We need a new cylinder head for our three-cylinder car diesel, 100,000 a year. The small-car people want it quicker and cleaner, so fuel has to reach the cylinders at 2,000 bar. The engine revs to 5,000 rpm and fires at up to 160 bar. Nobody should ever have to set valve clearances in service, and it must start at −25 °C. Keep the complete head under 24 kg. The bare head can't be more than 150 mm tall, or it won't go through our machining line.

The block stays. Bores are 79.5 mm at 88 mm pitch. Eight M12 head bolts stand midway between cylinders and the same 44 mm beyond the end ones, 40 mm in front of the bore line and 50 mm behind it. Oil and coolant come up where the block drawing shows them. The piston bowls are 40 mm across, centred 15 mm behind the bore line. The crank wheel has 22 teeth for a 30 mm belt of 9.525 mm pitch. The fuel and vacuum pump goes on the end away from the belt and is turned from there at half crank speed; it only gives lift pressure, and the block has no spare drive for another pump. Both manifolds sit at the front. The engine control wants a camshaft position signal at the belt end.

Aim for €300 factory cost, without the fuel injection parts. We have machining lines, a press shop, heat treatment, plating and welding. Foundries, forges, powder-metal, plastics and spring makers all supply us, and the usual catalogue houses deliver bearings, seals and fasteners.

---

**What the block and the fuel decide**

At 160 bar the gas lifts the head with 16 N/mm² × 4,964 mm² = 79 kN per cylinder, about 20 kN for each of the four bolts round it. The block fixes the plan: three bores at 88 mm, with the bolts in four planes between and outside them. I put the camshaft bearings in the same four planes, which leaves each cylinder's width free for its valves and fuel gear.

The 2,000 bar is the harder load. A common rail needs a high-pressure pump, and the brief leaves no drive for one. A unit injector makes its pressure at the cylinder, so only lift-pressure fuel runs through the head. I buy injectors with an 8 mm plunger: 200 N/mm² × 50.3 mm² = 10 kN, three times per camshaft turn across the engine. That force sizes the cam, rockers, shaft and caps.

**One camshaft with two jobs**

Four valves per cylinder would breathe better, but four 35 mm buckets in one row take 140 mm of an 88 mm pitch. Two rows need a second camshaft or more rockers, and either adds cost against the €300. I take two valves, 40 mm apart on the bore line, with heads of 36 and 31.5 mm. The intake ring reaches 38.75 mm from the bore axis, inside the 39.75 mm bore radius.

Between the seat pockets the bridge is only 4.75 mm wide, too narrow for a 7.4 mm nozzle hole. So the nozzle stands 15.5 mm behind the bore line, over the piston bowl, and the injector leans back 17°.

Each cylinder gets two valve lobes with a 19 mm wide pump lobe between them. The pump lobe overlaps the buckets in plan. It reaches 17.5 + 8 = 25.5 mm and the valve lobes' base circle is 26 mm, so it passes over a closed bucket with 0.5 mm to spare.

Height follows from the stack. The valve tip is at 91 mm, the hydraulic element takes 10, the bucket crown 3 and the base circle 26, so the cam axis lies at 130 mm. A one-piece tunnel would have to pass lobes of 34.5 mm radius, and its roof would stand above 164 mm. The machining line takes 150 mm, so I split the bearings at the axis, with caps, and the head itself ends there, at 130 mm.

Hydraulic buckets take up the valve lash. At 5,000 rpm the nose slows the valve gear by 0.024 m × (262 rad/s)² = 1,650 m/s². With about 0.2 kg moving, that needs 330 N. The spring has 3.5 mm wire, 27 mm outside diameter and 4.4 active coils. I estimate 214 N shut and 441 N open.

**Ten kilonewtons through a rocker**

The roller sits 40.2 mm from the rocker shaft and the adjuster 41.25 mm, so 8 mm of lobe lift gives about 8.2 mm of plunger stroke. The roller takes about 10.3 kN. Against the 60 mm flank radius, on an 18 mm contact line, a 30 mm roller sees about 1,320 N/mm² of contact stress. On the 12 mm nose it would be about 1,780. The pump lobe is therefore timed so that delivery ends on the flank.

Both rocker ends push the shaft up, some 20 kN in all. With 70 mm between bolts and a 28 mm hub, the shaft bends under 10 kN × 28 mm = 280 N·m, or about 130 N/mm² nominal in 28 mm of 42CrMo4 with an 8 mm bore. The metering holes lie off the loaded underside. Separate pedestals would add castings, so the shaft lies on the bearing caps. Its M8 bolts run through the caps into the head, 25 mm deep in thread, so this pull doesn't hang on the M6 cap bolts. An end bolt sees 10 kN against at least 21 kN of preload.

Each journal beside a working lobe takes about 5 kN over 30 × 14 mm, or 12 N/mm². I buy steel-backed shells. The lower one has its oil groove only in front of the loaded zone.

**Water, oil, fuel and gas in one casting**

In iron the head is too heavy. Its box is 309 × 198 × 130 mm; if a third of that is metal, iron weighs 19 kg before a single valve is in. I choose A356 in T6. High-pressure die casting would break the sand cores that form ports and jacket, so it is gravity die cast. That asks for 1.5° draft in the top pockets, 4° on most bosses and 2 mm of stock on deck, rail, manifold flange and pump end. The jacket floor lies 12 mm above the deck. Each jacket roof is level, so air can leave at the nipple in front and the outlet behind.

Oil and fuel run in long straight drillings. Their ends are plugged, except where the two fuel ways open to the pump. The close bores come last. Caps are cast and bored on their own, and two dowels place each one.

**Processes and bought parts**

The camshaft is forged 42CrMo4, induction hardened. Its journals are ground, while the lobes are fine-milled and polished, which saves cam grinding. Rockers are forged. The 44-tooth pulley gives half crank speed and is sintered, so teeth, timing slots and windows come from one press stroke instead of cutting; that serves the cost aim. Clamp blocks and seat rings are sintered too. The hub sits on a keyed taper and carries a stamped wheel with six teeth for the position sensor. A 6 mm pin through pulley, hub and wheel into the head sets the timing.

Injectors, glow plugs, lash elements, shells, seals, roller bushes and fasteners are bought.

**Order of assembly**

Seats and guides are pressed in first, then the fuel tube and plugs. Valves go in from below, followed by stem seals, springs, retainers and collets. Buckets, head bolt washers, dowels and lower shells come next, then the camshaft, upper shells and caps, with sealant under the end collars. The cam seal goes in before the key, which would cut its lip. Hub and pulley follow, then injectors, loom, the complete rocker gear and glow plugs.

**Check against the brief**

- Block, bolts and bowls: met. Pitch is 88 mm, the eight 13 mm bolt holes lie 40 mm in front of the bore line and 50 mm behind it, and nozzle and glow plug tips stand over the bowl. The oil and coolant holes are still to be checked against the block drawing.
- Bare head under 150 mm: met, 130 mm machined and 134 mm as cast.
- Under 24 kg: 20.8 kg estimated, to be weighed.
- Belt: met, 44 teeth of 9.525 mm pitch, 33 mm wide for the 30 mm belt.
- Pump at the far end: met, driven by a 6 mm slot in the camshaft.
- Manifolds in front: met, all six ports open in the front flange.
- Position signal: wheel and sensor pad are there; the signal is to be tested.
- No valve setting: met by the hydraulic buckets. The injector adjusters are set once at assembly.
- 5,000 rpm: to be tested. The springs must be shot-peened to last. The injector spring force that keeps the rockers on their lobes is still to be worked out.
- 160 bar: to be tested by pressure cycling. It counts on T6.
- 2,000 bar: to be tested. The engine control must end full-pressure delivery before the lobe's nose.
- −25 °C start: glow plugs fitted, to be tested.
- 100,000 a year: the processes are chosen for it; cycle times are still to be planned.
- €300: not costed. One camshaft, two valves per cylinder, milled lobes and sintered parts serve it.

Some weak spots stay open. The roller bush is flooded with oil, not pressure-fed, and carries 49 N/mm²; its life needs a rig, and a longer bush if it wears too fast. The bearing at the belt end has the thinnest oil film. Journal play is 0.05 mm nominal but can reach about 0.088 mm at the ends of tolerance; the film must be worked out at that play before release, and the journal limits closed up if it is too thin. Hardening warp stays in the lobes' base circles, so run-out is gauged to 0.02 mm. The exhaust valve in 316 is weaker when hot than dedicated valve steels; I give it a thicker 30° tulip and hard chrome, and it needs an endurance run. Its hot strength must be worked out first; if that falls short, the valve changes to a valve steel such as 21-4N.

design.py (build123d, millimetres) builds the pieces and their assembly, and ends with product, the parts list, where each made piece names the folder of its shop programs. Its other words: bodies: what moves as one, the first standing still; joins: how the copies of a body hold; joints: a tree, each at 0 in the pose drawn; stops: copies that meet at the end of a range; followers: pushed along until they touch; springs: their two ends; cables: drawn only; order: each copy with the way it comes from, and how far; show: about six seconds of the product at work; stands: false if it is held, hung or bolted down; mounted: what a wall, door or bench holds; comes_out: pulls right out; part_of: the larger machine; yearly: how many are made in a year; spec: the ratings, loads, sizes and flows of such a product; aside: pushed off its place meanwhile; tolerances: datums, sizes and fits that matter, by piece. Part 1 of 2:

FILE: design.py
"""Cylinder head of a three-cylinder diesel with one overhead camshaft and unit injectors."""
from collections import namedtuple
from functools import cache
from math import acos, atan2, cos, degrees, radians, sin, sqrt, tan

from build123d import *


# Layout: heights run from the deck, the camshaft lies along x over y = 0, the pulley is at +x
PITCH = 88
CYLINDERS = (-PITCH, 0, PITCH)
BEARINGS = tuple(PITCH * k for k in (-1.5, -0.5, 0.5, 1.5))
EXHAUST_SIDE = (-1, 1, 1)
SIDE = dict(zip(CYLINDERS, EXHAUST_SIDE))
VALVE_X = 20  # either side of the cylinder
EXHAUSTS = [x + side * VALVE_X for x, side in zip(CYLINDERS, EXHAUST_SIDE)]
INTAKES = [x - side * VALVE_X for x, side in zip(CYLINDERS, EXHAUST_SIDE)]
VALVES = INTAKES + EXHAUSTS

# Casting
RAIL, FLANGE, PUMP_END, PULLEY_END = 130, -72, -157, 152
WALL_Y, UPPER_WALL_Y, LIP_Y = -66, -69, -71
BACK, BACK_WALL, BACK_LIP, POCKET_BACK = 85, 123, 126, 115
STOCK, DRAFT, BOSS_DRAFT = 2, 1.5, 4
FLOOR, FRONT_FLOOR, POCKET_W = 93, 100, 58
SEAL_END, COLLAR_R, SEAL_BORE, SEAL_W = 158, 28, 47, 7
RECESS_X = 143  # seal and pump recesses start here
INTAKE_Z, EXHAUST_Z, MOUTH_SHIFT = 64, 38.5, 1
EAR_X, BOLT_Z, LOW_STUD_Z, STUD_SHIFT, STUD_OUT = 22.75, 70, 10, 2, 32
INTAKE_MOUTHS = [x - side * MOUTH_SHIFT for x, side in zip(INTAKES, EXHAUST_SIDE)]
STUD_XS = [x + side * STUD_SHIFT for x, side in zip(EXHAUSTS, EXHAUST_SIDE)]
EAR_XS = [INTAKE_MOUTHS[0] - EAR_X, INTAKE_MOUTHS[1] + EAR_X, INTAKE_MOUTHS[2] - EAR_X, INTAKE_MOUTHS[2] + EAR_X]
BRACKET_BOSS, SHIELD_BOSS, COVER_BOSS = (-147.5, 55), (-147, 85), (140.5, 113.5)
LOCATOR_X, LOCATOR_Z = 115.5, 111
PAD_X, PAD_D = PULLEY_END + 1, 22  # seats of the tensioner and the cam sensor, behind the belt
NIPPLE_AT, TENSIONER_AT, TENSIONER_OUT = (PUMP_END, -55, 93), (PAD_X, -2, 12), 45
SENSOR_AT, SENSOR_SPAN = Vector(PAD_X, 63, 80), 10  # its screw and peg
HEAD_BOLT_YS, WASHER_T = (-40, 50), 3
# Port sections from flange to seat: roof (y, z), floor (y, z), width, corner radii of roof and floor
INTAKE_PORT = [((-74, 83.5), (-74, 44.5), 32, 9, 14.5), ((-56, 78), (-62, 41), 29, 9.5, 13.5), ((-35, 62), (-48, 32), 26, 11, 12.5),
               ((-15, 44), (-34, 21), 26, 12, 12.5), ((8, 30), (-20, 14), 28, 13, 13.5), ((14.5, 5), (-14.5, 5), 29, 14, 14)]
EXHAUST_PORT = [((-74, 57.5), (-74, 19.5), 29, 13.5, 13.5), ((-56, 56), (-59, 21), 28, 13, 13), ((-36, 51), (-44, 22.5), 26, 12.5, 12.5),
                ((-15, 43), (-30, 21), 26, 12.5, 12.5), ((7, 29), (-18, 14), 26, 12.5, 12.5), ((12.5, 5), (-12.5, 5), 25, 12, 12)]
# Coolant, oil and fuel ways
JACKET_END, JACKET_FLOOR, PORT_WALL, PILLAR_D = 139, 12, 4, 23
FRONT_ROOF, MIDDLE_ROOF, REAR_ROOF = 95, 44.5, 74  # level with the bleed; under the spring seats; under the outlet's crown
OUTLET, CORE_HOLE, WATER_PORT_D, OUTLET_SCREW_R = (24, 62), (24, 56), 28, 24
FRONT_INLETS, REAR_INLETS = [(x, -47) for x in CYLINDERS], [(x - 14 * SIDE[x], 64) for x in CYLINDERS]
WATER_INLETS = [(at, 14) for at in FRONT_INLETS] + [(at, 11) for at in REAR_INLETS]  # most of the flow enters between the ports
OIL_Y, OIL_Z, OIL_ANGLE, DRAIN_X, DRAIN_Y = -23, 82.5, 30, 28, 99
FUEL_X, FUEL_Y, FEED_Z, RETURN_Z, GALLERY_D, PLUG_D = -5, 72, 37, 56, 13, 14
PUMP_SCREWS = ((-30, 108), (40, 108), (FUEL_Y, 73), (FUEL_Y, 20))  # round the pump's drive, oil feed and fuel ports
SPILL_X, SPILL_Y, SPILL_Z = -146, -6, 58  # vents and drains the rooms under the buckets
LOOM_Y, LOOM_Z, LOOM_D, LOOM_RAIL_D, LOOM_LUG, LOOM_SEAL = 102, 102, 25, 12, (22, 7), 6  # the injectors lift past the rail; the hole passes rail and plugs
HOLLOW_AT, HOLLOW_D, HOLLOW_DEPTH = (8, 93), 20, 27  # cores out the thick wall under the pump
BALL_D, BALL_HOLE = 5.556, 5.47  # a 7/32 inch ball shuts each fuel drilling

JOURNAL_D, SHELL_OD, SHELL_W, JOURNAL_PLAY = 30, 33, 14, 0.05
SHELL_GROOVE_W, SHELL_GROOVE_DEPTH = 3, 0.7
TANG_X, TANG_W, TANG_Y, TANG_DEPTH = 2, 3, 17.5, 4
CAM_TAIL, TAPER_FROM, CAM_NOSE, TAPER_D = -148, 161, 179, (28, 24.4)
LOBE_IN, LOBE_OUT, PUMP_LOBE_W, NECK_D = 14.5, 26.5, 19, 32
THRUST_D, THRUST_SPAN = 42, 33  # a collar on each side of the thrust cap
Lobe = namedtuple("Lobe", "base lift nose lead trail ramp")  # radii of base circle, nose and both flanks; degrees of each ramp
VALVE_LOBE, PUMP_LOBE = Lobe(26, 8.5, 10.5, 75, 75, 7), Lobe(17.5, 8, 12, 60, 21.5, 0)  # the pump lobe passes over the buckets
RAMP_R = 40
SINCE_FIRING = (300, 60, 180)  # cam degrees, for each cylinder
EXHAUST_NOSE, INTAKE_NOSE, PUMP_NOSE = 300, 60, 69  # at firing; delivery ends while the roller is still on the pump lobe's flank
KEY_X, KEY_FLOOR, KEY_B, KEY_L, DRIVE_SLOT = 168, 11, 4, 10, (6, 6)

# Bearing caps
CAP_H, CAP_TOP_Y, CAP_LAND, CAP_DRAFT = 39.5, -17.5, 3, 1
CAP_HEEL = (42, 34)
THRUST_CAP_W, MID_CAP_W, END_CAP_W = THRUST_SPAN - 0.1, 30, 24
CAP_BOLT_YS, CAP_BOLT_SEAT, SCALLOP_R = (-21, 31), 16, 11
DOWELS, DOWEL_D, DOWEL_L = ((7, -24), (-7, 35)), 4, 10
DOWEL_SLOT_W, DOWEL_FLOAT = DOWEL_D + 0.03, 0.5  # the front dowel places a cap; the rear one squares it, in a slot that points at the front one

# Rocker gear
SHAFT_Y, SHAFT_H, SHAFT_D, SHAFT_BORE, SHAFT_L, SHAFT_PLAY = 26, 45, 28, 8, 266, 0.05
SHAFT_BOLT_Y, SHAFT_BOLT_X, SHAFT_BOLT_SEAT, SHAFT_BOLT_HOLE, M8_PITCH = 23, 9, 10, 8.4, 1.25
SHAFT_BOLT_XS = [x + s * SHAFT_BOLT_X for x in BEARINGS for s in (-1, 1)][1:-1]
SHAFT_THREAD_SINK, SHAFT_BOSS_D = 20, 14  # the threads begin where their bosses are thick
TURNS_OUT = (0, 14, 15, 15, 14, 0)
ROCKER_W, ROCKER_HUB_W, ROCKER_R, ROCKER_EYE_R, ROCKER_DRAFT = 27, 28, 20, 13.5, 3
WAIST_R = 25  # the pump lobe swings through this hollow
FORK_W, FORK_ROOT, FORK_ANGLE = 19.4, 16, 140
ROLLER_AT, ROLLER_D, ROLLER_W, PIN_FLARE = (-34, -21.5), 30, 19, 0.6
ROLLER_BORE, ROLLER_BUSH_D, ROLLER_BUSH_L, PIN_DIMPLE = 16, 14, 15, (12, 0.8)
ROCKER_OIL_D, JET_D, JET_ANGLE, JET_LEAD = 3, 1.8, -6, 9  # oil ways to the roller and the ball pin, and the holes in the shaft that meter them
FLUTE_D, FLUTE_DEPTH, FLUTE_SPAN = 16, 0.8, (5.5, 15.5)  # a flute in each cheek leads oil from the fork's root, behind the roller, to its bush
FLUTE_X = FORK_W / 2 + FLUTE_DEPTH - FLUTE_D / 2
ADJUSTER_Y, ADJUSTER_PAD, ADJUSTER_FOOT, ADJUSTER_L = 41.25, (-2, 12), -1, 22  # the cup swings along the injector's axis
RING_X, RING_WIRE, ROLLER_PLAY, ADJUSTER_D, ADJUSTER_PITCH, LOCKNUT_SEAT = 15.1, 2, 0.02, 12, 1.25, 30
PIN_D = ROLLER_BUSH_D - ROLLER_PLAY  # within f7, the shaft of an ISO 3547 bush

# Unit injectors and glow plugs; heights run along their axes
NOZZLE_Y, LEAN, INJECTOR_FLOOR, NOZZLE_SEAT, NOZZLE_TIP = 15.5, 17, 91, 18, -2.5
INJECTOR_BORES = ((25, INJECTOR_FLOOR, 66), (22, 66, 47), (18, 47, NOZZLE_SEAT))  # diameter, mouth, floor; no ring rubs over a fuel hole
LEAD_IN = 0.8  # at 30 degrees
O_RINGS = ((15, 26), (19, 59), (22, 84))  # bore, height
SOLENOID_AT, SPRING_FOOT, CLAMP_LEDGE, PLUNGER_D, PLUNGER_CAP = 106, 114, 98, 8, (5, 8)
BALL_R, BALL_SPAN, CUP_R, CUP_SINK, CUP_FLARE = 3.5, 22, 3.65, 1, 15  # the ball pin is a strut between two cups
CLAMP_X, CLAMP_PAD, CLAMP_TOE, CLAMP_TOP, CLAMP_W, CLAMP_HEEL, CLAMP_PAD_W = 19.5, 90, 103, 117, 20, (23.5, 27.5), 12
CLAMP_PAD_X = CLAMP_HEEL[1] + 0.5 - CLAMP_PAD_W / 2
GLOW_X, GLOW_Y, GLOW_LEAN, GLOW_BOSS, GLOW_SEAT, GLOW_TIP, GLOW_R = 8.5, 21.5, 68, 69, 40, -7, 2  # the tip hangs beside the nozzle, in the piston's bowl

# Valve gear
Valve = namedtuple("Valve", "head throat ring tulip coat")
INTAKE, EXHAUST = Valve(36, 30, 37.5, 20, 0), Valve(31.5, 26, 33, 30, 0.01)  # the exhaust valve is hard chromed
STEM_D, STEM_PLAY, VALVE_FACE, VALVE_TIP, SEAT_DEPTH, SEAT_Z = 7, 0.04, 1, 91, 8, 2.5
RING_LEAD = (0.25, 1)  # across and along
GUIDE_D, GUIDE_Z, GUIDE_NECK, GUIDE_COLLAR = 12, (25, 60), (10, 54), 14
GUIDE_BORE = STEM_D + 0.03  # pressing in closes it to the stem's nominal size
SPRING_SEAT, SPRING_TOP, SPRING_OD, SPRING_WIRE, SPRING_POCKET = 49.5, 85, 27, 3.5, 29
COLLET_Z, COLLET_D, GROOVE_Z, GROOVE_D = (80.5, 87.5), (9.75, 11.5), 85.5, 6
BUCKET_D, BUCKET_H, BUCKET_ID, BUCKET_CROWN, BUCKET_PLAY, BUCKET_FLOOR = 35, 28, 31, 3, 0.05, 66
BUCKET_TOP = RAIL - VALVE_LOBE.base
PIN_PRESS, PRESS, HARD_PRESS = 0.03, 0.06, 0.09  # on the diameter: pins; guides, nipple and bushes; seat rings and plugs

# Belt drive
TEETH, PULLEY_D, PULLEY_X, TOOTH_DEPTH, GROOVE_R, RIM_ID = 44, 132, (160, 193), 3.5, 3.1, 116  # round-tooth camshaft belt of 9.525 pitch, cord 0.7 over the tips
WEB_X, PILOT_D, PULLEY_BOLT_R = (176, 183), 40, 28
HUB_D, HUB_NECK, HUB_FLANGE_X = 72, 46, 166
TIMING_R, TIMING_D = 30, 6  # a pin through pulley, hub and sensor wheel enters the head when the pump-end cylinder fires
TIMING_ANGLE, TIMING_SWING = (180 - SINCE_FIRING[0]) % 360, 8
WHEEL_T, WHEEL_RIM_X, WHEEL_R, WHEEL_DISH, WHEEL_TOOTH_R = 2, 156.5, 63, (49, 57.5), 66
WHEEL_TEETH, WHEEL_HOLES, WHEEL_HOLE_R, WHEEL_HOLE_D = (60, 180, 304, 312, 351, 358), (-39, 4, 30), 43, 12

UP, DOWN, FRONT, REAR, LEFT, RIGHT = map(Vector, ((0, 0, 1), (0, 0, -1), (0, -1, 0), (0, 1, 0), (-1, 0, 0), (1, 0, 0)))
FOOT = (Align.CENTER, Align.CENTER, Align.MIN)


def polar(r, angle):
    return Vector(r * cos(radians(angle)), r * sin(radians(angle)))


def leaning(angle):
    """The way up, leaning to the rear."""
    return UP.rotate(Axis.X, -angle)


def facing(at, way):
    return Plane(at, z_dir=way).location


def injector_at(x):
    return Location((x, NOZZLE_Y, 0), (-LEAN, 0, 0))


def on_injector(x, height, dx=0, dy=0):
    return (injector_at(x) * Pos(dx, dy, height)).position


def on_glow_plug(x, height):
    return Vector(x + SIDE[x] * GLOW_X, GLOW_Y, 0) + leaning(GLOW_LEAN) * height


def turned(*outline):
    """A round piece about z from its (radius, height) corners."""
    with BuildPart() as piece:
        with BuildSketch(Plane.XZ):
            with BuildLine():
                Polyline(*outline, close=True)
            make_face()
        revolve(axis=Axis.Z)
    return piece.part


def ring(outside, bore, z0, z1):
    return turned((bore / 2, z0), (outside / 2, z0), (outside / 2, z1), (bore / 2, z1))


def across(outline, x0, x1, radius=0):
    """A (y, z) outline drawn out along x."""
    with BuildPart() as piece:
        with BuildSketch(Plane.YZ.offset(x0)) as sketch:
            with BuildLine():
                Polyline(*outline, close=True)
            make_face()
            if radius:
                fillet(sketch.vertices(), radius)
        extrude(amount=x1 - x0, dir=RIGHT)
    return piece.part


def boss(point, way, w, h, depth, radius=None, turn=0, draft=BOSS_DRAFT):
    """A cast pad with its face at point, which widens toward its root; without a radius it is round."""
    with BuildPart() as piece:
        with BuildSketch(Plane(point, x_dir=REAR if abs(way.X) else RIGHT, z_dir=way)):
            RectangleRounded(w, h, radius, rotation=turn) if radius else Circle(w / 2)
        extrude(amount=-depth, taper=-draft)
    return piece.part


# ---------------------------------------------------------------- head
Holes = namedtuple("Holes", "mouths way d depth tap thread pitch point sink", defaults=(0, 0, 0, 140, 0))
M6 = dict(d=5, tap=6, pitch=1)
M8 = dict(d=6.8, tap=8, pitch=M8_PITCH)
HEAD_BOLTS = [(x, y, RAIL) for x in BEARINGS for y in HEAD_BOLT_YS]
OIL_WAY = leaning(OIL_ANGLE)
FUEL_WAY = leaning(90 + LEAN)
FUEL_DRILLINGS = [Vector(x + SIDE[x] * FUEL_X, FUEL_Y, z) + FUEL_WAY * ((BACK - FUEL_Y) / FUEL_WAY.Y) for x in CYLINDERS for z in (FEED_Z, RETURN_Z)]
TIMING_HOLE = (SEAL_END, 0, RAIL - TIMING_R)
OUTLET_SCREWS = [(OUTLET[0], OUTLET[1] + s * OUTLET_SCREW_R) for s in (-1, 1)]
GALLERIES = [(OIL_Y, OIL_Z), (SPILL_Y, SPILL_Z), (FUEL_Y, FEED_Z), (FUEL_Y, RETURN_Z)]
DRILLED = {
    "head bolts": Holes(HEAD_BOLTS, UP, 13, RAIL + 3),
    "cover screws": Holes([(x, -63, RAIL) for x in CYLINDERS] + [(x, BACK_WALL - 7, RAIL) for x in (-145, *BEARINGS[1:3], 145)], UP, depth=15, thread=11, sink=7, **M6),
    "cap bolts": Holes([(x, y, RAIL) for x in BEARINGS for y in CAP_BOLT_YS], UP, depth=20, thread=16, **M6),
    "rocker shaft bolts": Holes([(x, SHAFT_BOLT_Y, RAIL) for x in SHAFT_BOLT_XS], UP, depth=SHAFT_THREAD_SINK + 31, thread=SHAFT_THREAD_SINK + 27.5, **M8),
    "oil drains": Holes([(x + DRAIN_X, DRAIN_Y, 0) for x in CYLINDERS], DOWN, 10, 76),
    "spill drain": Holes([(SPILL_X, SPILL_Y, 0)], DOWN, 10, SPILL_Z),
    "oil feed": Holes([(BEARINGS[1], OIL_Y, 0)], DOWN, 8, OIL_Z),
    "coolant jet": Holes([(BEARINGS[2], OIL_Y + 2, 0)], DOWN, 7, JACKET_FLOOR + 4),
    "exhaust studs": Holes([(x, FLANGE, z) for x in STUD_XS for z in (LOW_STUD_Z, BOLT_Z)], FRONT, depth=18, thread=14.5, **M8),
    "intake bolts": Holes([(x, FLANGE, BOLT_Z) for x in EAR_XS] + [(BRACKET_BOSS[0], FLANGE, BRACKET_BOSS[1])], FRONT, depth=18, thread=14.5, sink=9, **M8),
    "shield screws": Holes([(x, FLANGE, z) for x, z in (SHIELD_BOSS, COVER_BOSS)], FRONT, depth=14, thread=11, sink=7, **M6),
    "locating holes": Holes([(s * LOCATOR_X, FLANGE, LOCATOR_Z) for s in (-1, 1)], FRONT, 12, 11),
    "clamp bolts": Holes([on_injector(x, CLAMP_PAD, CLAMP_X) for x in CYLINDERS], leaning(LEAN), depth=18, thread=14.5, **M6),
    "nozzles": Holes([on_injector(x, NOZZLE_SEAT) for x in CYLINDERS], leaning(LEAN), 7.4, 22),
    "galleries": Holes([(PUMP_END, y, z) for y, z in GALLERIES], LEFT, GALLERY_D, PULLEY_END - PUMP_END),
    "loom": Holes([(PUMP_END, LOOM_Y, LOOM_Z)], LEFT, LOOM_D, 24),
    "pump, outlet and loom screws": Holes([(PUMP_END, y, z) for y, z in (*PUMP_SCREWS, *OUTLET_SCREWS, (LOOM_Y, LOOM_Z - LOOM_LUG[0]))], LEFT, depth=12.5, thread=10.5, **M6),
    "pump oil feed": Holes([Vector(PUMP_END, 0, RAIL) - OIL_WAY * 33], LEFT, 3, BEARINGS[0] - PUMP_END),
    "bleed": Holes([NIPPLE_AT], LEFT, 5, 29),
    "sensor screw": Holes([SENSOR_AT + UP * SENSOR_SPAN / 2], RIGHT, depth=12.5, thread=10.5, **M6),
    "sensor peg": Holes([SENSOR_AT + DOWN * SENSOR_SPAN / 2], RIGHT, 5, 5),
    "tensioner stud": Holes([TENSIONER_AT], RIGHT, depth=18, thread=14.5, **M8),
    "journal oil": Holes([Vector(x, 0, RAIL) - OIL_WAY * 15 for x in BEARINGS], OIL_WAY, 4, 38),
    "seal drain": Holes([(RECESS_X, 0, RAIL - 21)], RIGHT, 4, 24),  # keeps oil pressure off the lip
    "pump drain": Holes([(-RECESS_X, 0, RAIL - 21)], LEFT, 4, 24),
    "fuel drillings": Holes(FUEL_DRILLINGS, FUEL_WAY, BALL_HOLE, 50),
    "glow plug tips": Holes([on_glow_plug(x, GLOW_BOSS - GLOW_SEAT) for x in CYLINDERS], leaning(GLOW_LEAN), 2 * GLOW_R + 0.6, GLOW_BOSS - GLOW_SEAT - GLOW_TIP),
    "glow plugs": Holes([on_glow_plug(x, GLOW_BOSS) for x in CYLINDERS], leaning(GLOW_LEAN), 9, GLOW_SEAT, 10, 15, 1, 118),
}
SEATS = {  # reamed or bored
    "washers": Holes(HEAD_BOLTS, UP, 24.5, WASHER_T + 0.2),
    "shaft bolt shanks": Holes(DRILLED["rocker shaft bolts"].mouths, UP, SHAFT_BOLT_HOLE, SHAFT_THREAD_SINK),
    "dowels": Holes([(x + dx, y, RAIL) for x in BEARINGS for dx, y in DOWELS], UP, DOWEL_D - PIN_PRESS, DOWEL_L / 2 + 1.5),
    "buckets": Holes([(x, 0, RAIL) for x in VALVES], UP, BUCKET_D, RAIL - BUCKET_FLOOR),
    "springs": Holes([(x, 0, RAIL) for x in VALVES], UP, SPRING_POCKET, RAIL - SPRING_SEAT),
    "guides": Holes([(x, 0, 0) for x in VALVES], DOWN, GUIDE_D, SPRING_SEAT + 4),
    "intake rings": Holes([(x, 0, 0) for x in INTAKES], DOWN, INTAKE.ring, SEAT_DEPTH),
    "exhaust rings": Holes([(x, 0, 0) for x in EXHAUSTS], DOWN, EXHAUST.ring, SEAT_DEPTH),
    **{f"injector {d}": Holes([on_injector(x, INJECTOR_FLOOR + 1) for x in CYLINDERS], leaning(LEAN), d, INJECTOR_FLOOR + 1 - floor) for d, _, floor in INJECTOR_BORES},
    "plugs, pump end": Holes([(PUMP_END, y, z) for y, z in GALLERIES[:3]], LEFT, PLUG_D, 10),  # the fourth mouth is the fuel's return port, under the pump's gasket
    "plugs, pulley end": Holes([(PULLEY_END, y, z) for y, z in GALLERIES], RIGHT, PLUG_D, 16),
    "nipple": Holes([NIPPLE_AT], LEFT, 8, 12),
    "core plug": Holes([(PULLEY_END, *CORE_HOLE)], RIGHT, WATER_PORT_D + 2, 8),
    "timing pin": Holes([TIMING_HOLE], RIGHT, TIMING_D, 12),
    "pads": Holes([TENSIONER_AT, SENSOR_AT], RIGHT, PAD_D + 1.5, 0),
}


def drill(holes):
    """The cutters of a set of holes: countersink, thread at its major diameter, core hole and drill point."""
    r, big = holes.d / 2, (holes.tap or holes.d) / 2
    step = [(big, -holes.thread), (r, -holes.thread)] if holes.tap else []
    rim = [(holes.sink / 2, 3), (holes.sink / 2, 0), (big, big - holes.sink / 2)] if holes.sink else [(big, 3)]
    cutter = turned((0, 3), *rim, *step, (r, -holes.depth), (0, -holes.depth - r / tan(radians(holes.point / 2))))
    return [facing(mouth, holes.way) * Rot(0, 0, 45) * cutter for mouth in holes.mouths]


def lead_in(d):
    """Eases an O-ring into a bore whose mouth lies at z = 0."""
    slope = tan(radians(30))
    return turned((0, -LEAD_IN / slope - 1), (d / 2 - slope, -LEAD_IN / slope - 1), (d / 2 + LEAD_IN + 0.1, 0.1 / slope), (0, 1))


def tang_notch():
    """Places a bearing shell; it lies under z = 0."""
    with BuildPart() as notch:
        with BuildSketch():
            with Locations((TANG_X, TANG_Y - 2)):
                SlotCenterToCenter(4, TANG_W, rotation=90)
        extrude(amount=-TANG_DEPTH)
    return notch.part


def port(rows, shift, wall):
    """One gas passage about its valve's axis, with a wall round it; its mouth lies shift to the side."""
    with BuildPart() as passage:
        for k, (roof, floor, w, roof_r, floor_r) in enumerate(rows):
            top, bottom = Vector(0, *roof), Vector(0, *floor)
            with BuildSketch(Plane((top + bottom) / 2 + RIGHT * shift * (k < 2), x_dir=RIGHT, z_dir=RIGHT.cross(top - bottom))) as section:
                Rectangle(w + 2 * wall, (top - bottom).length + 2.5 * wall)  # the sections lie aslant
                fillet(section.vertices().group_by(Axis.Y)[-1], roof_r + wall)
                fillet(section.vertices().group_by(Axis.Y)[0], floor_r + wall)
        loft()
    return passage.part


@cache
def port_cores(wall=0):
    return [Pos(x, 0, 0) * port(rows, mouth - x, wall) for rows, xs, mouths in ((INTAKE_PORT, INTAKES, INTAKE_MOUTHS), (EXHAUST_PORT, EXHAUSTS, EXHAUSTS)) for x, mouth in zip(xs, mouths)]

@cache
def jacket_core():
    """The coolant's room. Water rises between each pair of ports, runs over the valve bridge and round the ports and the injector, and leaves at the pump end.
    Each roof is level from end to end: air leaves the front one by the nipple, the rear one by the outlet."""
    room = [(-48, JACKET_FLOOR), (77, JACKET_FLOOR), (77, 24), (61, 24), (61, 64), (68, 67), (68, REAR_ROOF), (22.5, REAR_ROOF), (22.5, 60), (19, MIDDLE_ROOF),
            (-19, MIDDLE_ROOF), (-22.5, 60), (-22.5, 66), (-34.5, 76), (-34.5, FRONT_ROOF), (-61, FRONT_ROOF), (-61, 86), (-48, 81)]
    with BuildPart() as water:
        add(across(room, -JACKET_END, JACKET_END, radius=3))
        add(port_cores(PORT_WALL), mode=Mode.SUBTRACT)
        add([Pos(x, 0) * ring(GUIDE_D + 9, 0, JACKET_FLOOR + 8, SPRING_SEAT) for x in VALVES], mode=Mode.SUBTRACT)
        for x in CYLINDERS:
            fuel = x + SIDE[x] * FUEL_X
            add(injector_at(x) * turned((0, -10), (13.5, -10), (13.5, 41), (17, 47), (17, 95), (0, 95)), mode=Mode.SUBTRACT)
            add(injector_at(x) * across([(-20, 66), (8, 66), (8, 95), (-20, 95)], 0, CLAMP_X + 8), mode=Mode.SUBTRACT)
            add(across([(30, 42.5), (70, 30), (70, 63.5), (30, 76)], fuel - 7, fuel + 7), mode=Mode.SUBTRACT)
            add(facing(on_glow_plug(x, 0), leaning(GLOW_LEAN)) * ring(19, 0, 0, GLOW_BOSS), mode=Mode.SUBTRACT)
        with BuildSketch():  # pillars round the head bolts, oil feed and drain, and the two front corners
            for x in BEARINGS:
                with Locations((x, HEAD_BOLT_YS[0])):
                    Circle(PILLAR_D / 2)
                SlotCenterPoint((x, BACK), (x, HEAD_BOLT_YS[1]), PILLAR_D)
            SlotCenterPoint((BEARINGS[1], OIL_Y - 8), (BEARINGS[1], OIL_Y + 2), PILLAR_D - 2)
            with Locations((SPILL_X, SPILL_Y)):
                Circle(10)
            with Locations(*[(s * (BEARINGS[3] + 10), HEAD_BOLT_YS[0] - 15) for s in (-1, 1)]):
                Rectangle(20, 30)
        extrude(amount=RAIL, mode=Mode.SUBTRACT)
        add(facing(TENSIONER_AT, LEFT) * ring(17, 0, 0, 32), mode=Mode.SUBTRACT)
        add([Pos(*at) * ring(d, 0, -STOCK, JACKET_FLOOR + 4) for at, d in WATER_INLETS])
        add([facing((way.X * JACKET_END, *at), way) * ring(WATER_PORT_D, 0, -7, 22) for at, way in ((OUTLET, LEFT), (CORE_HOLE, RIGHT))])
    return water.part


def top_pockets():
    """The oil room of each cylinder: cam well, and injector pocket with its sloping floor."""
    knee = NOZZLE_Y + (INJECTOR_FLOOR - FLOOR * cos(radians(LEAN))) / sin(radians(LEAN))
    floor = [(-80, FRONT_FLOOR), (-30, FRONT_FLOOR), (-20, FLOOR), (knee, FLOOR), (120, FLOOR - (120 - knee) * tan(radians(LEAN))), (120, 0), (-80, 0)]
    with BuildPart() as room:
        for x in CYLINDERS:
            end = x / PITCH
            for middle, w, y0, y1, radius in ((x - 2 * end, 54 - 4 * abs(end), -60, -20, 6), (x, POCKET_W, -39, 80, 4), (x + 8 * end, 76 + 16 * abs(end), 65, POCKET_BACK, 10)):
                with BuildSketch(Plane.XY.offset(RAIL + STOCK)):
                    with Locations((middle, (y0 + y1) / 2)):
                        RectangleRounded(w, y1 - y0, radius)
                extrude(amount=-70, taper=DRAFT)
            add(boss((x, -63, RAIL + STOCK + 1), UP, 18, 18, 45, draft=DRAFT), mode=Mode.SUBTRACT)
        add([boss((x, SHAFT_BOLT_Y, RAIL + STOCK + 1), UP, SHAFT_BOSS_D, SHAFT_BOSS_D, 45, draft=DRAFT) for x in SHAFT_BOLT_XS], mode=Mode.SUBTRACT)
        with BuildSketch(Plane.XY.offset(RAIL + STOCK)):
            with Locations((0, LOOM_Y)):
                Rectangle(2 * PITCH, LOOM_RAIL_D + 2.5)
        extrude(amount=LOOM_Z - LOOM_RAIL_D / 2 - 0.5 - RAIL - STOCK, taper=DRAFT)  # cradles of the loom
        add(across(floor, PUMP_END, PULLEY_END), mode=Mode.SUBTRACT)
    return room.part


def front_pads():
    face = FLANGE - STOCK
    pad = lambda x, z, w, h, radius=None, y=face, turn=0, depth=0: boss((x, y, z), FRONT, w, h, depth or -62 - y, radius, turn)
    pads = [pad(sum(INTAKE_MOUTHS[:2]) / 2, 68, 20, 35, 2)]
    for x in INTAKE_MOUTHS:
        pads += [pad(x, INTAKE_Z + 7, 44, 35, 13), pad(x, INTAKE_Z - 4.5, 43, 43)]
    for x, side in zip(EAR_XS, (1, -1, 1, -1)):
        pads.append(pad(x + side * 10, BOLT_Z, 29, 29, 7.5, turn=45))
    for x, stud in zip(EXHAUSTS, STUD_XS):
        pads += [pad(x, EXHAUST_Z, 39, 50, 19), pad(stud, BOLT_Z - 6, 19, 31, 9)]
    for x0, x1, top, y in ((-138, -97, 30, face), (13, 41, 28, face), (99.5, 119, 22, face), (36, 54, 13, -71), (114, 140, 8, -69)):
        pads.append(pad((x0 + x1) / 2, top / 2 - 4, x1 - x0, top + 8, 2, y))
    pads.append(boss((BEARINGS[1], -69.5, 26), FRONT.rotate(Axis.X, -3), 20, 62, 8, 2))
    pads += [pad(-129, 50, 19, 58, 8, -70), pad(-140, 70, 16, 40, 3, -68, depth=36), pad(*BRACKET_BOSS, 16, 16, depth=54), pad(*SHIELD_BOSS, 16, 16, depth=54)]
    pads += [pad(*COVER_BOSS, 14, 14, depth=33), pad(137.5, 95, 16, 19, 7, -71, depth=18), pad(135, 130, 17, 11, 2, LIP_Y, depth=24)]
    pads += [pad(s * LOCATOR_X, LOCATOR_Z + 3, 20, 28, 9.5, -71.5) for s in (-1, 1)]
    pads += [pad(x, z, w, h, 2, UPPER_WALL_Y - 0.8) for x, z, w, h in ((-88, 115, 6, 15), (-97, 95, 20, 6))]
    return pads


@cache
def make_casting():
    """The head as the die forms it, with machining stock and without its sand cores."""
    low, top, left = -STOCK, RAIL + STOCK, PUMP_END - STOCK
    side = [(WALL_Y, low), (BACK, low), (BACK, 57), (BACK_WALL, 60), (BACK_WALL, 118), (BACK_LIP, 120), (BACK_LIP, top),
            (LIP_Y, top), (LIP_Y, 124.5), (UPPER_WALL_Y, 123.5), (UPPER_WALL_Y, 80), (WALL_Y, 78.5)]
    with BuildPart() as head:
        add(across(side, left, PULLEY_END))
        with BuildSketch(Plane.XY.offset(low)):
            Polygon((139.5, -72), (PULLEY_END + 1, -72), (PULLEY_END + 1, -34), align=None)
        extrude(amount=top - low, mode=Mode.SUBTRACT)
        with BuildSketch(Plane.XY.offset(low)):
            Polygon((left - 1, -72), (-136.5, -72), (left - 1, -20), align=None)
        with BuildSketch(Plane.XY.offset(80)):
            Polygon((left - 1, -72), (-136.5, -72), (left - 1, -20), align=None)
        with BuildSketch(Plane.XY.offset(94)):
            Polygon((left - 1, -72), (left - 0.5, -72), (left - 1, -70), align=None)
        loft(ruled=True, mode=Mode.SUBTRACT)
        add(front_pads())
        add([boss((SEAL_END, 0, RAIL), RIGHT, 62, 62, 8), boss(TIMING_HOLE, RIGHT, 14, 14, 8)])
        add([boss(Vector(at) + RIGHT * STOCK, RIGHT, PAD_D, PAD_D, 5) for at in SEATS["pads"].mouths])
        for x in CYLINDERS:
            add(boss((x + DRAIN_X, DRAIN_Y + 11, 28), REAR, 18, 72, 28, 3, draft=2))
            add(boss(on_glow_plug(x, GLOW_BOSS) + Vector(0, 5, 0), REAR, 20, 20, 14, draft=BOSS_DRAFT))
        split(bisect_by=Plane.XY.offset(top), keep=Keep.BOTTOM)
        split(bisect_by=Plane.XY.offset(low))
        split(bisect_by=Plane.YZ.offset(left))
        for x, w, h in ((-138, 21, 19), (-98.5, 11, 19), (-71, 22, 19), (-21, 20, 19), (97.5, 11, 9)):
            add(boss((x, UPPER_WALL_Y + 1, 122 - h / 2), REAR, w, h, 1.5, 3, draft=30), mode=Mode.SUBTRACT)
        with Locations(*[(x, WALL_Y - 1.5, 26) for x in (-78.5, 78.5)]):
            Sphere(9, mode=Mode.SUBTRACT)
        add(top_pockets(), mode=Mode.SUBTRACT)
        add(boss((left, *HOLLOW_AT), LEFT, HOLLOW_D, HOLLOW_D, HOLLOW_DEPTH, draft=-DRAFT), mode=Mode.SUBTRACT)
    return head.part


def make_head():
    with BuildPart() as head:
        add(make_casting())
        for point, way in (((0, 0, 0), UP), ((0, 0, RAIL), DOWN), ((0, FLANGE, 0), REAR), ((PUMP_END, 0, 0), RIGHT)):
            split(bisect_by=Plane(point, z_dir=way))
        add([*port_cores(), jacket_core()], mode=Mode.SUBTRACT)
        tunnel = [(SEAL_BORE / 2, PUMP_END - 1), (SEAL_BORE / 2, -RECESS_X), (SHELL_OD / 2, -RECESS_X)]
        add(CAM_AXIS * turned((0, PUMP_END - 1), *tunnel, (SHELL_OD / 2, RECESS_X), (SEAL_BORE / 2, RECESS_X), (SEAL_BORE / 2, SEAL_END + 1), (0, SEAL_END + 1)), mode=Mode.SUBTRACT)
        add([Pos(x, 0, RAIL) * tang_notch() for x in BEARINGS], mode=Mode.SUBTRACT)
        add([cutter for seats in SEATS.values() for cutter in drill(seats._replace(point=180))], mode=Mode.SUBTRACT)
        for x in CYLINDERS:
            add([injector_at(x) * Pos(0, 0, mouth) * lead_in(d) for d, mouth, _ in INJECTOR_BORES], mode=Mode.SUBTRACT)
            with BuildSketch(Plane(injector_at(x) * Pos(CLAMP_PAD_X, 0, CLAMP_PAD))):
                SlotCenterToCenter(CLAMP_W, CLAMP_PAD_W, rotation=90)
            extrude(amount=CLAMP_TOP - CLAMP_PAD, mode=Mode.SUBTRACT)
            add(facing(on_glow_plug(x, GLOW_BOSS), leaning(GLOW_LEAN)) * ring(16, 0, 0, 14), mode=Mode.SUBTRACT)
        add([cutter for holes in DRILLED.values() for cutter in drill(holes)], mode=Mode.SUBTRACT)
        add(facing(*DRILLED["loom"].mouths, LEFT) * lead_in(LOOM_D), mode=Mode.SUBTRACT)
    return head.part


# ---------------------------------------------------------------- caps and camshaft
CAM_AXIS = Plane((0, 0, RAIL), x_dir=UP, z_dir=RIGHT).location
CAP_OUTLINE = [(HEAD_BOLT_YS[0] + 1, 0), (CAP_HEEL[0] + 2, 0), CAP_HEEL, (SHAFT_Y, CAP_HEEL[1]), (SHAFT_BOLT_Y, CAP_H), (CAP_TOP_Y, CAP_H), (HEAD_BOLT_YS[0] + 1.2, CAP_LAND)]
CAP_DOWEL = Holes([Vector(DOWELS[0])], DOWN, DOWEL_D + 0.01, DOWEL_L / 2 + 2, point=180)
DOWEL_SLOT, DOWEL_LINE = Vector(DOWELS[1]), (Vector(DOWELS[1]) - Vector(DOWELS[0])).normalized()


def cap_bolt_xs(end):
    return [-end * SHAFT_BOLT_X] if end else [-SHAFT_BOLT_X, SHAFT_BOLT_X]


def collar_reach(end):
    return (SEAL_END if end > 0 else -PUMP_END) - BEARINGS[3]


def cap_body(width, end=0, draft=CAP_DRAFT, stock=0):
    """end: 1 or -1 where a collar runs out to the seal or the pump; stock lies on the collar's face."""
    with BuildPart() as cap:
        add(across(CAP_OUTLINE, -width / 2, width / 2))
        with BuildSketch(Plane.XZ):
            Trapezoid(width, CAP_H, 90 - draft, align=(Align.CENTER, Align.MIN))
        extrude(amount=BACK, both=True, mode=Mode.INTERSECT)
        if end:
            add(facing((0, 0, 0), RIGHT * end) * ring(2 * COLLAR_R, 0, 0, collar_reach(end) + stock))
            split(bisect_by=Plane.XY)
        if width < THRUST_CAP_W:
            with Locations(*[(x, SHAFT_BOLT_Y) for x in cap_bolt_xs(end)]):
                Cone(6.8, 6.2, CAP_HEEL[1] - 0.5, align=FOOT)  # bosses of the rocker shaft bolts
        with Locations((0, HEAD_BOLT_YS[1])):
            Cone(SCALLOP_R, SCALLOP_R + CAP_H * tan(radians(DRAFT)), CAP_H, align=FOOT, mode=Mode.SUBTRACT)
    return cap.part


def make_cap(width, end=0, draft=CAP_DRAFT):
    with BuildPart() as cap:
        add(cap_body(width, end, draft))
        with BuildSketch(Plane.YZ):
            Circle(SHELL_OD / 2)
            with Locations((SHAFT_Y, SHAFT_H)):
                Circle((SHAFT_D - SHAFT_PLAY) / 2)
        extrude(amount=width, both=True, mode=Mode.SUBTRACT)
        if end:
            add(facing((0, 0, 0), RIGHT * end) * ring(SEAL_BORE, 0, RECESS_X - BEARINGS[3], collar_reach(end)), mode=Mode.SUBTRACT)
        with Locations((0, HEAD_BOLT_YS[0], CAP_H)):
            Hole(SCALLOP_R)
        with Locations(*[(0, y, CAP_H) for y in CAP_BOLT_YS]):
            CounterBoreHole(3.3, 5.5, CAP_H - CAP_BOLT_SEAT)
        with Locations(*[(x, SHAFT_BOLT_Y, CAP_H) for x in cap_bolt_xs(end)]):
            Hole(4.5)
        add(drill(CAP_DOWEL), mode=Mode.SUBTRACT)
        with BuildSketch():
            SlotCenterPoint(DOWEL_SLOT, DOWEL_SLOT + DOWEL_LINE * DOWEL_FLOAT, DOWEL_SLOT_W)
        extrude(amount=CAP_DOWEL.depth, mode=Mode.SUBTRACT)
        add(Rot(0, 180, 0) * tang_notch(), mode=Mode.SUBTRACT)
        if not end:
            add(facing((0, 0, 0), OIL_WAY) * ring(4, 0, 0, SHAFT_H), mode=Mode.SUBTRACT)  # oil to the rocker shaft
    return cap.part


def make_thrust_cap():
    return make_cap(THRUST_CAP_W, draft=0)


def make_middle_cap():
    return make_cap(MID_CAP_W)


def make_seal_cap():
    return make_cap(END_CAP_W, 1)


def make_pump_cap():
    return make_cap(END_CAP_W, -1)


def lobe_arcs(lobe, nose):
    """Nose, trailing flank and ramp, base circle, leading ramp and flank: (centre, radius, from angle, to angle)."""
    reach, sides = lobe.base + lobe.lift - lobe.nose, []
    for radius, way in ((lobe.trail, 1), (lobe.lead, -1)):
        off = polar(RAMP_R - lobe.base, lobe.ramp) + polar(radius - RAMP_R, 0)
        aim = degrees(acos(((radius - lobe.nose) ** 2 - off.length ** 2 - reach ** 2) / (2 * off.length * reach)))
        shoulder, foot = degrees(atan2(off.length * sin(radians(aim)), reach + off.length * cos(radians(aim)))), aim - degrees(atan2(off.Y, off.X))
        a, b, c = (nose + 180 + way * (angle - 180) for angle in (shoulder, foot, foot + lobe.ramp))
        sides.append([(polar(-off.length, nose + way * aim), radius, *sorted((a, b))), (polar(lobe.base - RAMP_R, c), RAMP_R, *sorted((b, c)))][:1 + bool(lobe.ramp)][::way])
    trail, lead = sides
    return [(polar(reach, nose), lobe.nose, lead[-1][3] - 360, trail[0][2]), *trail, (Vector(), lobe.base, trail[-1][3], lead[0][2]), *lead]


def lobe_face(lobe, nose):
    with BuildSketch() as face:
        with BuildLine():
            for centre, radius, start, end in lobe_arcs(lobe, nose):
                CenterArc(centre, radius, start, end - start)
        make_face()
    return face.sketch


LOBES = sorted(row for x, side, since in zip(CYLINDERS, EXHAUST_SIDE, SINCE_FIRING) for row in (
    (*sorted((x + side * LOBE_IN, x + side * LOBE_OUT)), VALVE_LOBE, EXHAUST_NOSE - since),
    (*sorted((x - side * LOBE_IN, x - side * LOBE_OUT)), VALVE_LOBE, INTAKE_NOSE - since),
    (x - PUMP_LOBE_W / 2, x + PUMP_LOBE_W / 2, PUMP_LOBE, PUMP_NOSE - since)))
CAM_THREAD = Holes([(0, 0, CAM_NOSE)], UP, 10.5, 36, 12, 31, 1.5)


def make_camshaft():
    r = (JOURNAL_D - JOURNAL_PLAY) / 2
    with BuildPart() as cam:
        add(turned((0, CAM_TAIL), (r - 1, CAM_TAIL), (r, CAM_TAIL + 1), (r, TAPER_FROM - 2), (TAPER_D[0] / 2, TAPER_FROM), (TAPER_D[1] / 2, CAM_NOSE), (0, CAM_NOSE)))
        add([ring(NECK_D, 0, x - LOBE_IN, x + LOBE_IN) for x in CYLINDERS])
        add([ring(THRUST_D, 0, *sorted((BEARINGS[1] + s * THRUST_SPAN / 2, BEARINGS[1] + s * (PITCH / 2 - LOBE_OUT)))) for s in (-1, 1)])
        for x0, x1, lobe, nose in LOBES:
            with BuildSketch(Plane.XY.offset(x0)):
                add(lobe_face(lobe, nose))
            extrude(amount=x1 - x0, dir=UP)
        with BuildSketch(Plane.YZ.offset(KEY_FLOOR)):
            with Locations((0, KEY_X)):
                SlotOverall(KEY_L, KEY_B, rotation=90)
        extrude(amount=KEY_B, mode=Mode.SUBTRACT)
        with Locations((0, 0, CAM_TAIL)):
            Box(DRIVE_SLOT[0], JOURNAL_D, DRIVE_SLOT[1], align=FOOT, mode=Mode.SUBTRACT)  # drives the fuel and vacuum pump
        add(drill(CAM_THREAD), mode=Mode.SUBTRACT)
    return cam.part


# ---------------------------------------------------------------- belt drive
PULLEY_BOLTS = Holes([polar(PULLEY_BOLT_R, 60 + 120 * k) + UP * WEB_X[0] for k in range(3)], UP, depth=14, thread=13, **M8)
HUB_TIMING = Holes([polar(TIMING_R, TIMING_ANGLE) + UP * WEB_X[0]], UP, TIMING_D, 13)
HUB_END, KEYWAY_TO = WEB_X[1] - 1, KEY_FLOOR + KEY_B + 0.3
HUB_OUTLINE = [(HUB_NECK / 2, TAPER_FROM), (HUB_NECK / 2, HUB_FLANGE_X), (HUB_D / 2, HUB_FLANGE_X), (HUB_D / 2, WEB_X[0]),
               (PILOT_D / 2 - 0.05, WEB_X[0]), (PILOT_D / 2 - 0.05, HUB_END)]


def make_hub():
    with BuildPart() as hub:
        add(turned(*HUB_OUTLINE, (TAPER_D[1] / 2, HUB_END), (TAPER_D[1] / 2, CAM_NOSE), (TAPER_D[0] / 2, TAPER_FROM)))
        with Locations((KEYWAY_TO / 2, 0, TAPER_FROM)):
            Box(KEYWAY_TO, KEY_B, HUB_END - TAPER_FROM, align=FOOT, mode=Mode.SUBTRACT)
        add(drill(PULLEY_BOLTS) + drill(HUB_TIMING), mode=Mode.SUBTRACT)
    return hub.part


def dish(reach):
    """The sensor wheel's drawn shape, out to a radius."""
    floor = HUB_FLANGE_X - WHEEL_T / 2
    with BuildPart() as wheel:
        with BuildSketch(Plane.XZ):
            with BuildLine():
                FilletPolyline((0, floor), (WHEEL_DISH[0], floor), (WHEEL_DISH[1], WHEEL_RIM_X + WHEEL_T / 2), (reach, WHEEL_RIM_X + WHEEL_T / 2), radius=6)
                offset(amount=WHEEL_T / 2)
            make_face()
            split(bisect_by=Plane.YZ)
        revolve(axis=Axis.Z)
    return wheel.part


WHEEL_PIERCED = [(HUB_NECK + 0.2, Vector()), (TIMING_D + 0.1, polar(TIMING_R, TIMING_ANGLE)),
                 *[(WHEEL_HOLE_D, polar(WHEEL_HOLE_R, angle + 120 * k)) for angle in WHEEL_HOLES for k in range(3)]]

def make_sensor_wheel():
    """It is pinned to the hub through the timing hole while it is welded."""
    with BuildPart() as wheel:
        add(dish(WHEEL_TOOTH_R + 2))
        with BuildSketch():
            Circle(WHEEL_R)
            for angle in WHEEL_TEETH:
                with Locations(polar(WHEEL_TOOTH_R - 4, angle)):
                    RectangleRounded(8, 4, 1, rotation=angle)
            for d, at in WHEEL_PIERCED:
                with Locations(at):
                    Circle(d / 2, mode=Mode.SUBTRACT)
        extrude(amount=WEB_X[0], mode=Mode.INTERSECT)
    return wheel.part


def pulley_faces():
    """The toothed outline, and the openings in the web."""
    with BuildSketch() as teeth:
        Circle(PULLEY_D / 2)
        with PolarLocations(PULLEY_D / 2 - TOOTH_DEPTH + GROOVE_R, TEETH):
            Circle(GROOVE_R, mode=Mode.SUBTRACT)
        fillet(teeth.vertices().filter_by(lambda v: Vector(v).length > PULLEY_D / 2 - 0.01 and abs(v.Y) > 0.01), 0.8)
    with BuildSketch() as openings:  # timing slots and windows
        Circle(PILOT_D / 2)
        for radius, angle, w in (*[(PULLEY_BOLT_R, 60 + 120 * k, 8.5) for k in range(3)], (TIMING_R, TIMING_ANGLE, TIMING_D + 1)):
            SlotArc(Edge.make_circle(radius, start_angle=angle - TIMING_SWING, end_angle=angle + TIMING_SWING), w)
        for k in range(6):
            SlotArc(Edge.make_circle(47, start_angle=60 * k + 15, end_angle=60 * k + 45), 14)
    return teeth.sketch, openings.sketch


def make_pulley():
    teeth, openings = pulley_faces()
    with BuildPart() as pulley:
        with BuildSketch(Plane.XY.offset(PULLEY_X[0])):
            add(teeth)
        extrude(amount=PULLEY_X[1] - PULLEY_X[0])
        add([ring(RIM_ID, 0, PULLEY_X[0], WEB_X[0]), ring(RIM_ID, 0, WEB_X[1], PULLEY_X[1])], mode=Mode.SUBTRACT)
        with BuildSketch(Plane.XY.offset(WEB_X[0])):
            add(openings)
        extrude(amount=WEB_X[1] - WEB_X[0], mode=Mode.SUBTRACT)
    return pulley.part


# ---------------------------------------------------------------- rocker gear
RING_XS = [x + s * RING_X for x in CYLINDERS for s in (-1, 1)]
ROLLER_ARM, ROLLER_WAY, JET_WAY = Vector(ROLLER_AT).length, Vector(0, *ROLLER_AT).normalized(), REAR.rotate(Axis.X, JET_ANGLE)
# In from two caps; out to each roller all the time, and to each ball pin during the stroke; all lie off the loaded underside
SHAFT_OIL = [(x, -OIL_WAY, 4) for x in BEARINGS[1:3]] + [(x, way.rotate(Axis.X, -turn), JET_D) for x in CYLINDERS for way, turn in ((ROLLER_WAY, LEAN), (JET_WAY, LEAN + JET_LEAD))]
ROCKER_OIL = [(ROLLER_WAY, ROLLER_ARM - FORK_ROOT), (JET_WAY, ADJUSTER_Y - 4)]  # way and length, from the shaft's axis
SPOT_D = 16


def make_rocker_shaft():
    r = (SHAFT_D - SHAFT_PLAY) / 2
    with BuildPart() as shaft:
        with BuildSketch(Plane.YZ):
            Circle(r)
            Circle(SHAFT_BORE / 2, mode=Mode.SUBTRACT)
        extrude(amount=SHAFT_L / 2, both=True)
        chamfer(shaft.edges().filter_by(GeomType.CIRCLE).filter_by(lambda e: e.radius > SHAFT_BORE), 0.8)
        with Locations(*[facing((x, 0, 0), RIGHT) for x in RING_XS]):
            Torus(r, RING_WIRE / 2, mode=Mode.SUBTRACT)
        with Locations(*[(x, SHAFT_BOLT_Y - SHAFT_Y, r) for x in SHAFT_BOLT_XS]):
            CounterBoreHole(SHAFT_BOLT_HOLE / 2, SPOT_D / 2, r - SHAFT_BOLT_SEAT)
        with BuildSketch(Plane.XY.offset(SHAFT_BOLT_SEAT)):
            with Locations(*[(x, SHAFT_BOLT_Y - SHAFT_Y) for x in BEARINGS[1:3]]):
                Rectangle(2 * SHAFT_BOLT_X, SPOT_D)
        extrude(amount=r, mode=Mode.SUBTRACT)
        add([facing((x, 0, 0), way) * ring(d, 0, 0, r + 1) for x, way, d in SHAFT_OIL], mode=Mode.SUBTRACT)
    return shaft.part


FORK_WAY = leaning(-FORK_ANGLE)


def tangent(a, ra, b, rb):
    """The line that touches two circles on their right, going from a to b."""
    run = Vector(b) - Vector(a)
    angle = degrees(atan2(run.Y, run.X) - acos((ra - rb) / run.length))
    return Vector(a) + polar(ra, angle), Vector(b) + polar(rb, angle)


def rocker_forging(stock=0):
    """The arm as forged, parted in its middle plane; stock lies on the faces of its hub."""
    eyes = [(ROLLER_AT, ROCKER_EYE_R), ((0, 0), ROCKER_R), ((ADJUSTER_Y + 2, sum(ADJUSTER_PAD) / 2), 9)]
    half, near, far = ROCKER_W / 2, WAIST_R + ROCKER_R, WAIST_R + ROCKER_EYE_R
    waist = polar(near, degrees(atan2(*ROLLER_AT[::-1]) + acos((near ** 2 + ROLLER_ARM ** 2 - far ** 2) / (2 * near * ROLLER_ARM))))
    with BuildPart() as arm:
        with BuildSketch(Plane.YZ):
            Polygon(*tangent(*eyes[1], *eyes[0]), ROLLER_AT, waist, (0, 0), align=None)
            Polygon(*tangent(*eyes[1], *eyes[2]), *tangent(*eyes[2], *eyes[1]), align=None)
            with Locations(waist):
                Circle(WAIST_R, mode=Mode.SUBTRACT)
            for centre, radius in eyes:
                with Locations(centre):
                    Circle(radius)
        extrude(amount=half, taper=ROCKER_DRAFT, dir=RIGHT)
        fillet(arm.faces().sort_by(Axis.X)[-1].edges(), 1.5)
        with BuildSketch(Plane.XY):
            Polygon((half, 19), (10.5, 36), (9, 57), (20, 57), (20, 19), align=None)
        extrude(amount=40, both=True, mode=Mode.SUBTRACT)
        add(facing((0, 0, 0), RIGHT) * turned((0, 0), (17, 0), (17, half), (16.7, ROCKER_HUB_W / 2 + 0.01), (16.4, ROCKER_HUB_W / 2 + 1), (0, ROCKER_HUB_W / 2 + 1)))
        split(bisect_by=Plane.YZ.offset(ROCKER_HUB_W / 2 + stock), keep=Keep.BOTTOM)
        mirror(about=Plane.YZ)
    return arm.part


def make_rocker():
    with BuildPart() as arm:
        add(rocker_forging())
        with BuildSketch(Plane.YZ):
            Circle(SHAFT_D / 2)
            with Locations(ROLLER_AT):
                Circle((PIN_D - PIN_PRESS) / 2)
        extrude(amount=ROCKER_W, both=True, mode=Mode.SUBTRACT)
        with BuildSketch(Plane((0, *ROLLER_AT), x_dir=RIGHT, z_dir=FORK_WAY.cross(RIGHT))):
            with Locations((0, FORK_ROOT - 20)):
                RectangleRounded(FORK_W, 40, 2)
        extrude(amount=25, both=True, mode=Mode.SUBTRACT)
        add([Pos(0, ADJUSTER_Y) * ring(d, 0, *z) for d, z in ((ADJUSTER_D, (-20, 20)), (LOCKNUT_SEAT, (ADJUSTER_PAD[1], 30)))], mode=Mode.SUBTRACT)
        add([facing((0, 0, 0), way) * ring(ROCKER_OIL_D, 0, 0, length + 1) for way, length in ROCKER_OIL], mode=Mode.SUBTRACT)
        add([facing((s * FLUTE_X, *ROLLER_AT), -FORK_WAY) * ring(FLUTE_D, 0, *FLUTE_SPAN) for s in (-1, 1)], mode=Mode.SUBTRACT)
        with Locations(*[facing(Vector(0, *ROLLER_AT) + way * ROCKER_W / 2, way) for way in (LEFT, RIGHT)]):
            CounterSinkHole(PIN_D / 2 - 1, PIN_D / 2 + PIN_FLARE, 3, 90)
    return arm.part


def chamfered(outside, bore, length, edge=0.5):
    r, z = outside / 2, length / 2
    return turned((bore / 2, -z), (r - edge, -z), (r, edge - z), (r, z - edge), (r - edge, z), (bore / 2, z))


def make_roller():
    return chamfered(ROLLER_D, ROLLER_BORE, ROLLER_W)


def pin_outline(flare, dimple):
    """The roller pin, with a dimple in each end, whose rim is flared, or chamfered if flare is negative."""
    r, z = PIN_D / 2, ROCKER_W / 2
    end = [(r, z - abs(flare)), (r + flare, z), (dimple / 2, z), (dimple / 2 - PIN_DIMPLE[1], z - PIN_DIMPLE[1]), (0, z - PIN_DIMPLE[1])]
    return [(radius, -height) for radius, height in end[::-1]] + end


def make_roller_pin(flare=PIN_FLARE, dimple=PIN_DIMPLE[0]):
    """Its soft ends are staked into the cheeks."""
    return turned(*pin_outline(flare, dimple))


SOCKET_AF, SOCKET_DEPTH = 6, 6


def cup(r, sink, flare):
    """The room for a ball whose centre lies sink under a face; it widens upward, so that the pin can lean."""
    rim = polar(r, -flare)
    mouth = rim + Vector(tan(radians(flare)), 1) * (sink - rim.Y)
    with BuildPart() as room:
        with BuildSketch(Plane.XZ):
            with BuildLine():
                CenterArc((0, 0), r, -90, 90 - flare)
                Polyline(rim, mouth, (0, sink), (0, -r))
            make_face()
        revolve(axis=Axis.Z)
    return room.part


def make_adjuster():
    with BuildPart() as screw:
        add(turned((0, 0), (5, 0), (6, 1), (6, ADJUSTER_L - 1), (5, ADJUSTER_L), (0, ADJUSTER_L)))  # M12x1.25
        add(Pos(0, 0, CUP_SINK) * Rot(180, 0, 0) * cup(CUP_R, CUP_SINK, CUP_FLARE), mode=Mode.SUBTRACT)
        with BuildSketch(Plane.XY.offset(ADJUSTER_L)):
            RegularPolygon(SOCKET_AF / 2, 6, major_radius=False)
        extrude(amount=-SOCKET_DEPTH, mode=Mode.SUBTRACT)
    return screw.part


def make_ball_pin():
    """Its origin is the centre of the lower ball."""
    with BuildPart() as pin:
        with BuildSketch(Plane.XZ):
            with Locations((0, BALL_SPAN / 2)):
                SlotCenterToCenter(BALL_SPAN, 2 * BALL_R, rotation=90)
            split(bisect_by=Plane.YZ)
        revolve(axis=Axis.Z)
    return pin.part


CLAMP_OUTLINE = [(11, CLAMP_LEDGE), (14.5, CLAMP_LEDGE), (14.5, CLAMP_PAD + 2), (CLAMP_HEEL[0] - 1, CLAMP_PAD + 2), (CLAMP_HEEL[0], CLAMP_PAD), (CLAMP_HEEL[1], CLAMP_PAD),
                 (CLAMP_HEEL[1], CLAMP_TOP), (14.5, CLAMP_TOP), (14.5, CLAMP_TOE), (11, CLAMP_TOE)]


def make_clamp_block():
    """The toe bears on the injector's ledge, the broad heel on the head; the block is tall, so that its bolt can stretch."""
    with BuildPart() as clamp:
        with BuildSketch(Plane.XZ) as sketch:
            Polygon(*CLAMP_OUTLINE, align=None)
            fillet(sketch.vertices(), 0.5)
        extrude(amount=CLAMP_W / 2, both=True)
        with Locations((CLAMP_X, 0, CLAMP_TOP)):
            Hole(3.3)
    return clamp.part


# ---------------------------------------------------------------- valve gear
def valve_outline(valve):
    """From the middle of the face to the tip: margin, 45 degree seat, tulip and stem."""
    r, stem = valve.head / 2, (STEM_D - STEM_PLAY) / 2 - valve.coat
    return [(0, VALVE_FACE), (r, VALVE_FACE), (r, SEAT_Z), (r - 2.5, SEAT_Z + 2.5), (stem, SEAT_Z + 2.5 + (r - 2.5 - stem) * tan(radians(valve.tulip))), (stem, VALVE_TIP - 0.5), (stem - 0.5, VALVE_TIP), (0, VALVE_TIP)]


GROOVE = [(STEM_D / 2, GROOVE_Z - 1), (GROOVE_D / 2, GROOVE_Z - 1), (GROOVE_D / 2, GROOVE_Z + 1), (STEM_D / 2, GROOVE_Z + 1)]
TULIP_R = 8


def make_valve(valve):
    outline = valve_outline(valve)
    with BuildPart() as piece:
        with BuildSketch(Plane.XZ) as sketch:
            Polygon(*outline, align=None)
            fillet(sketch.vertices().sort_by_distance(outline[4])[0], TULIP_R)
        revolve(axis=Axis.Z)
        add(turned(*GROOVE), mode=Mode.SUBTRACT)
    return piece.part


def make_intake_valve():
    return make_valve(INTAKE)


def make_exhaust_valve():
    return make_valve(EXHAUST)


def seat_outline(valve):
    """The cone is ground with the outside and lapped to its valve after pressing, instead of being cut in the head"""
    r, bore, outside = valve.head / 2, valve.throat / 2, (valve.ring + HARD_PRESS) / 2
    return [(outside, SEAT_Z), (outside, SEAT_DEPTH - RING_LEAD[1]), (outside - RING_LEAD[0], SEAT_DEPTH), (bore, SEAT_DEPTH), (bore, SEAT_Z + r - bore), (r, SEAT_Z)]


def make_intake_seat():
    return turned(*seat_outline(INTAKE))


def make_exhaust_seat():
    return turned(*seat_outline(EXHAUST))
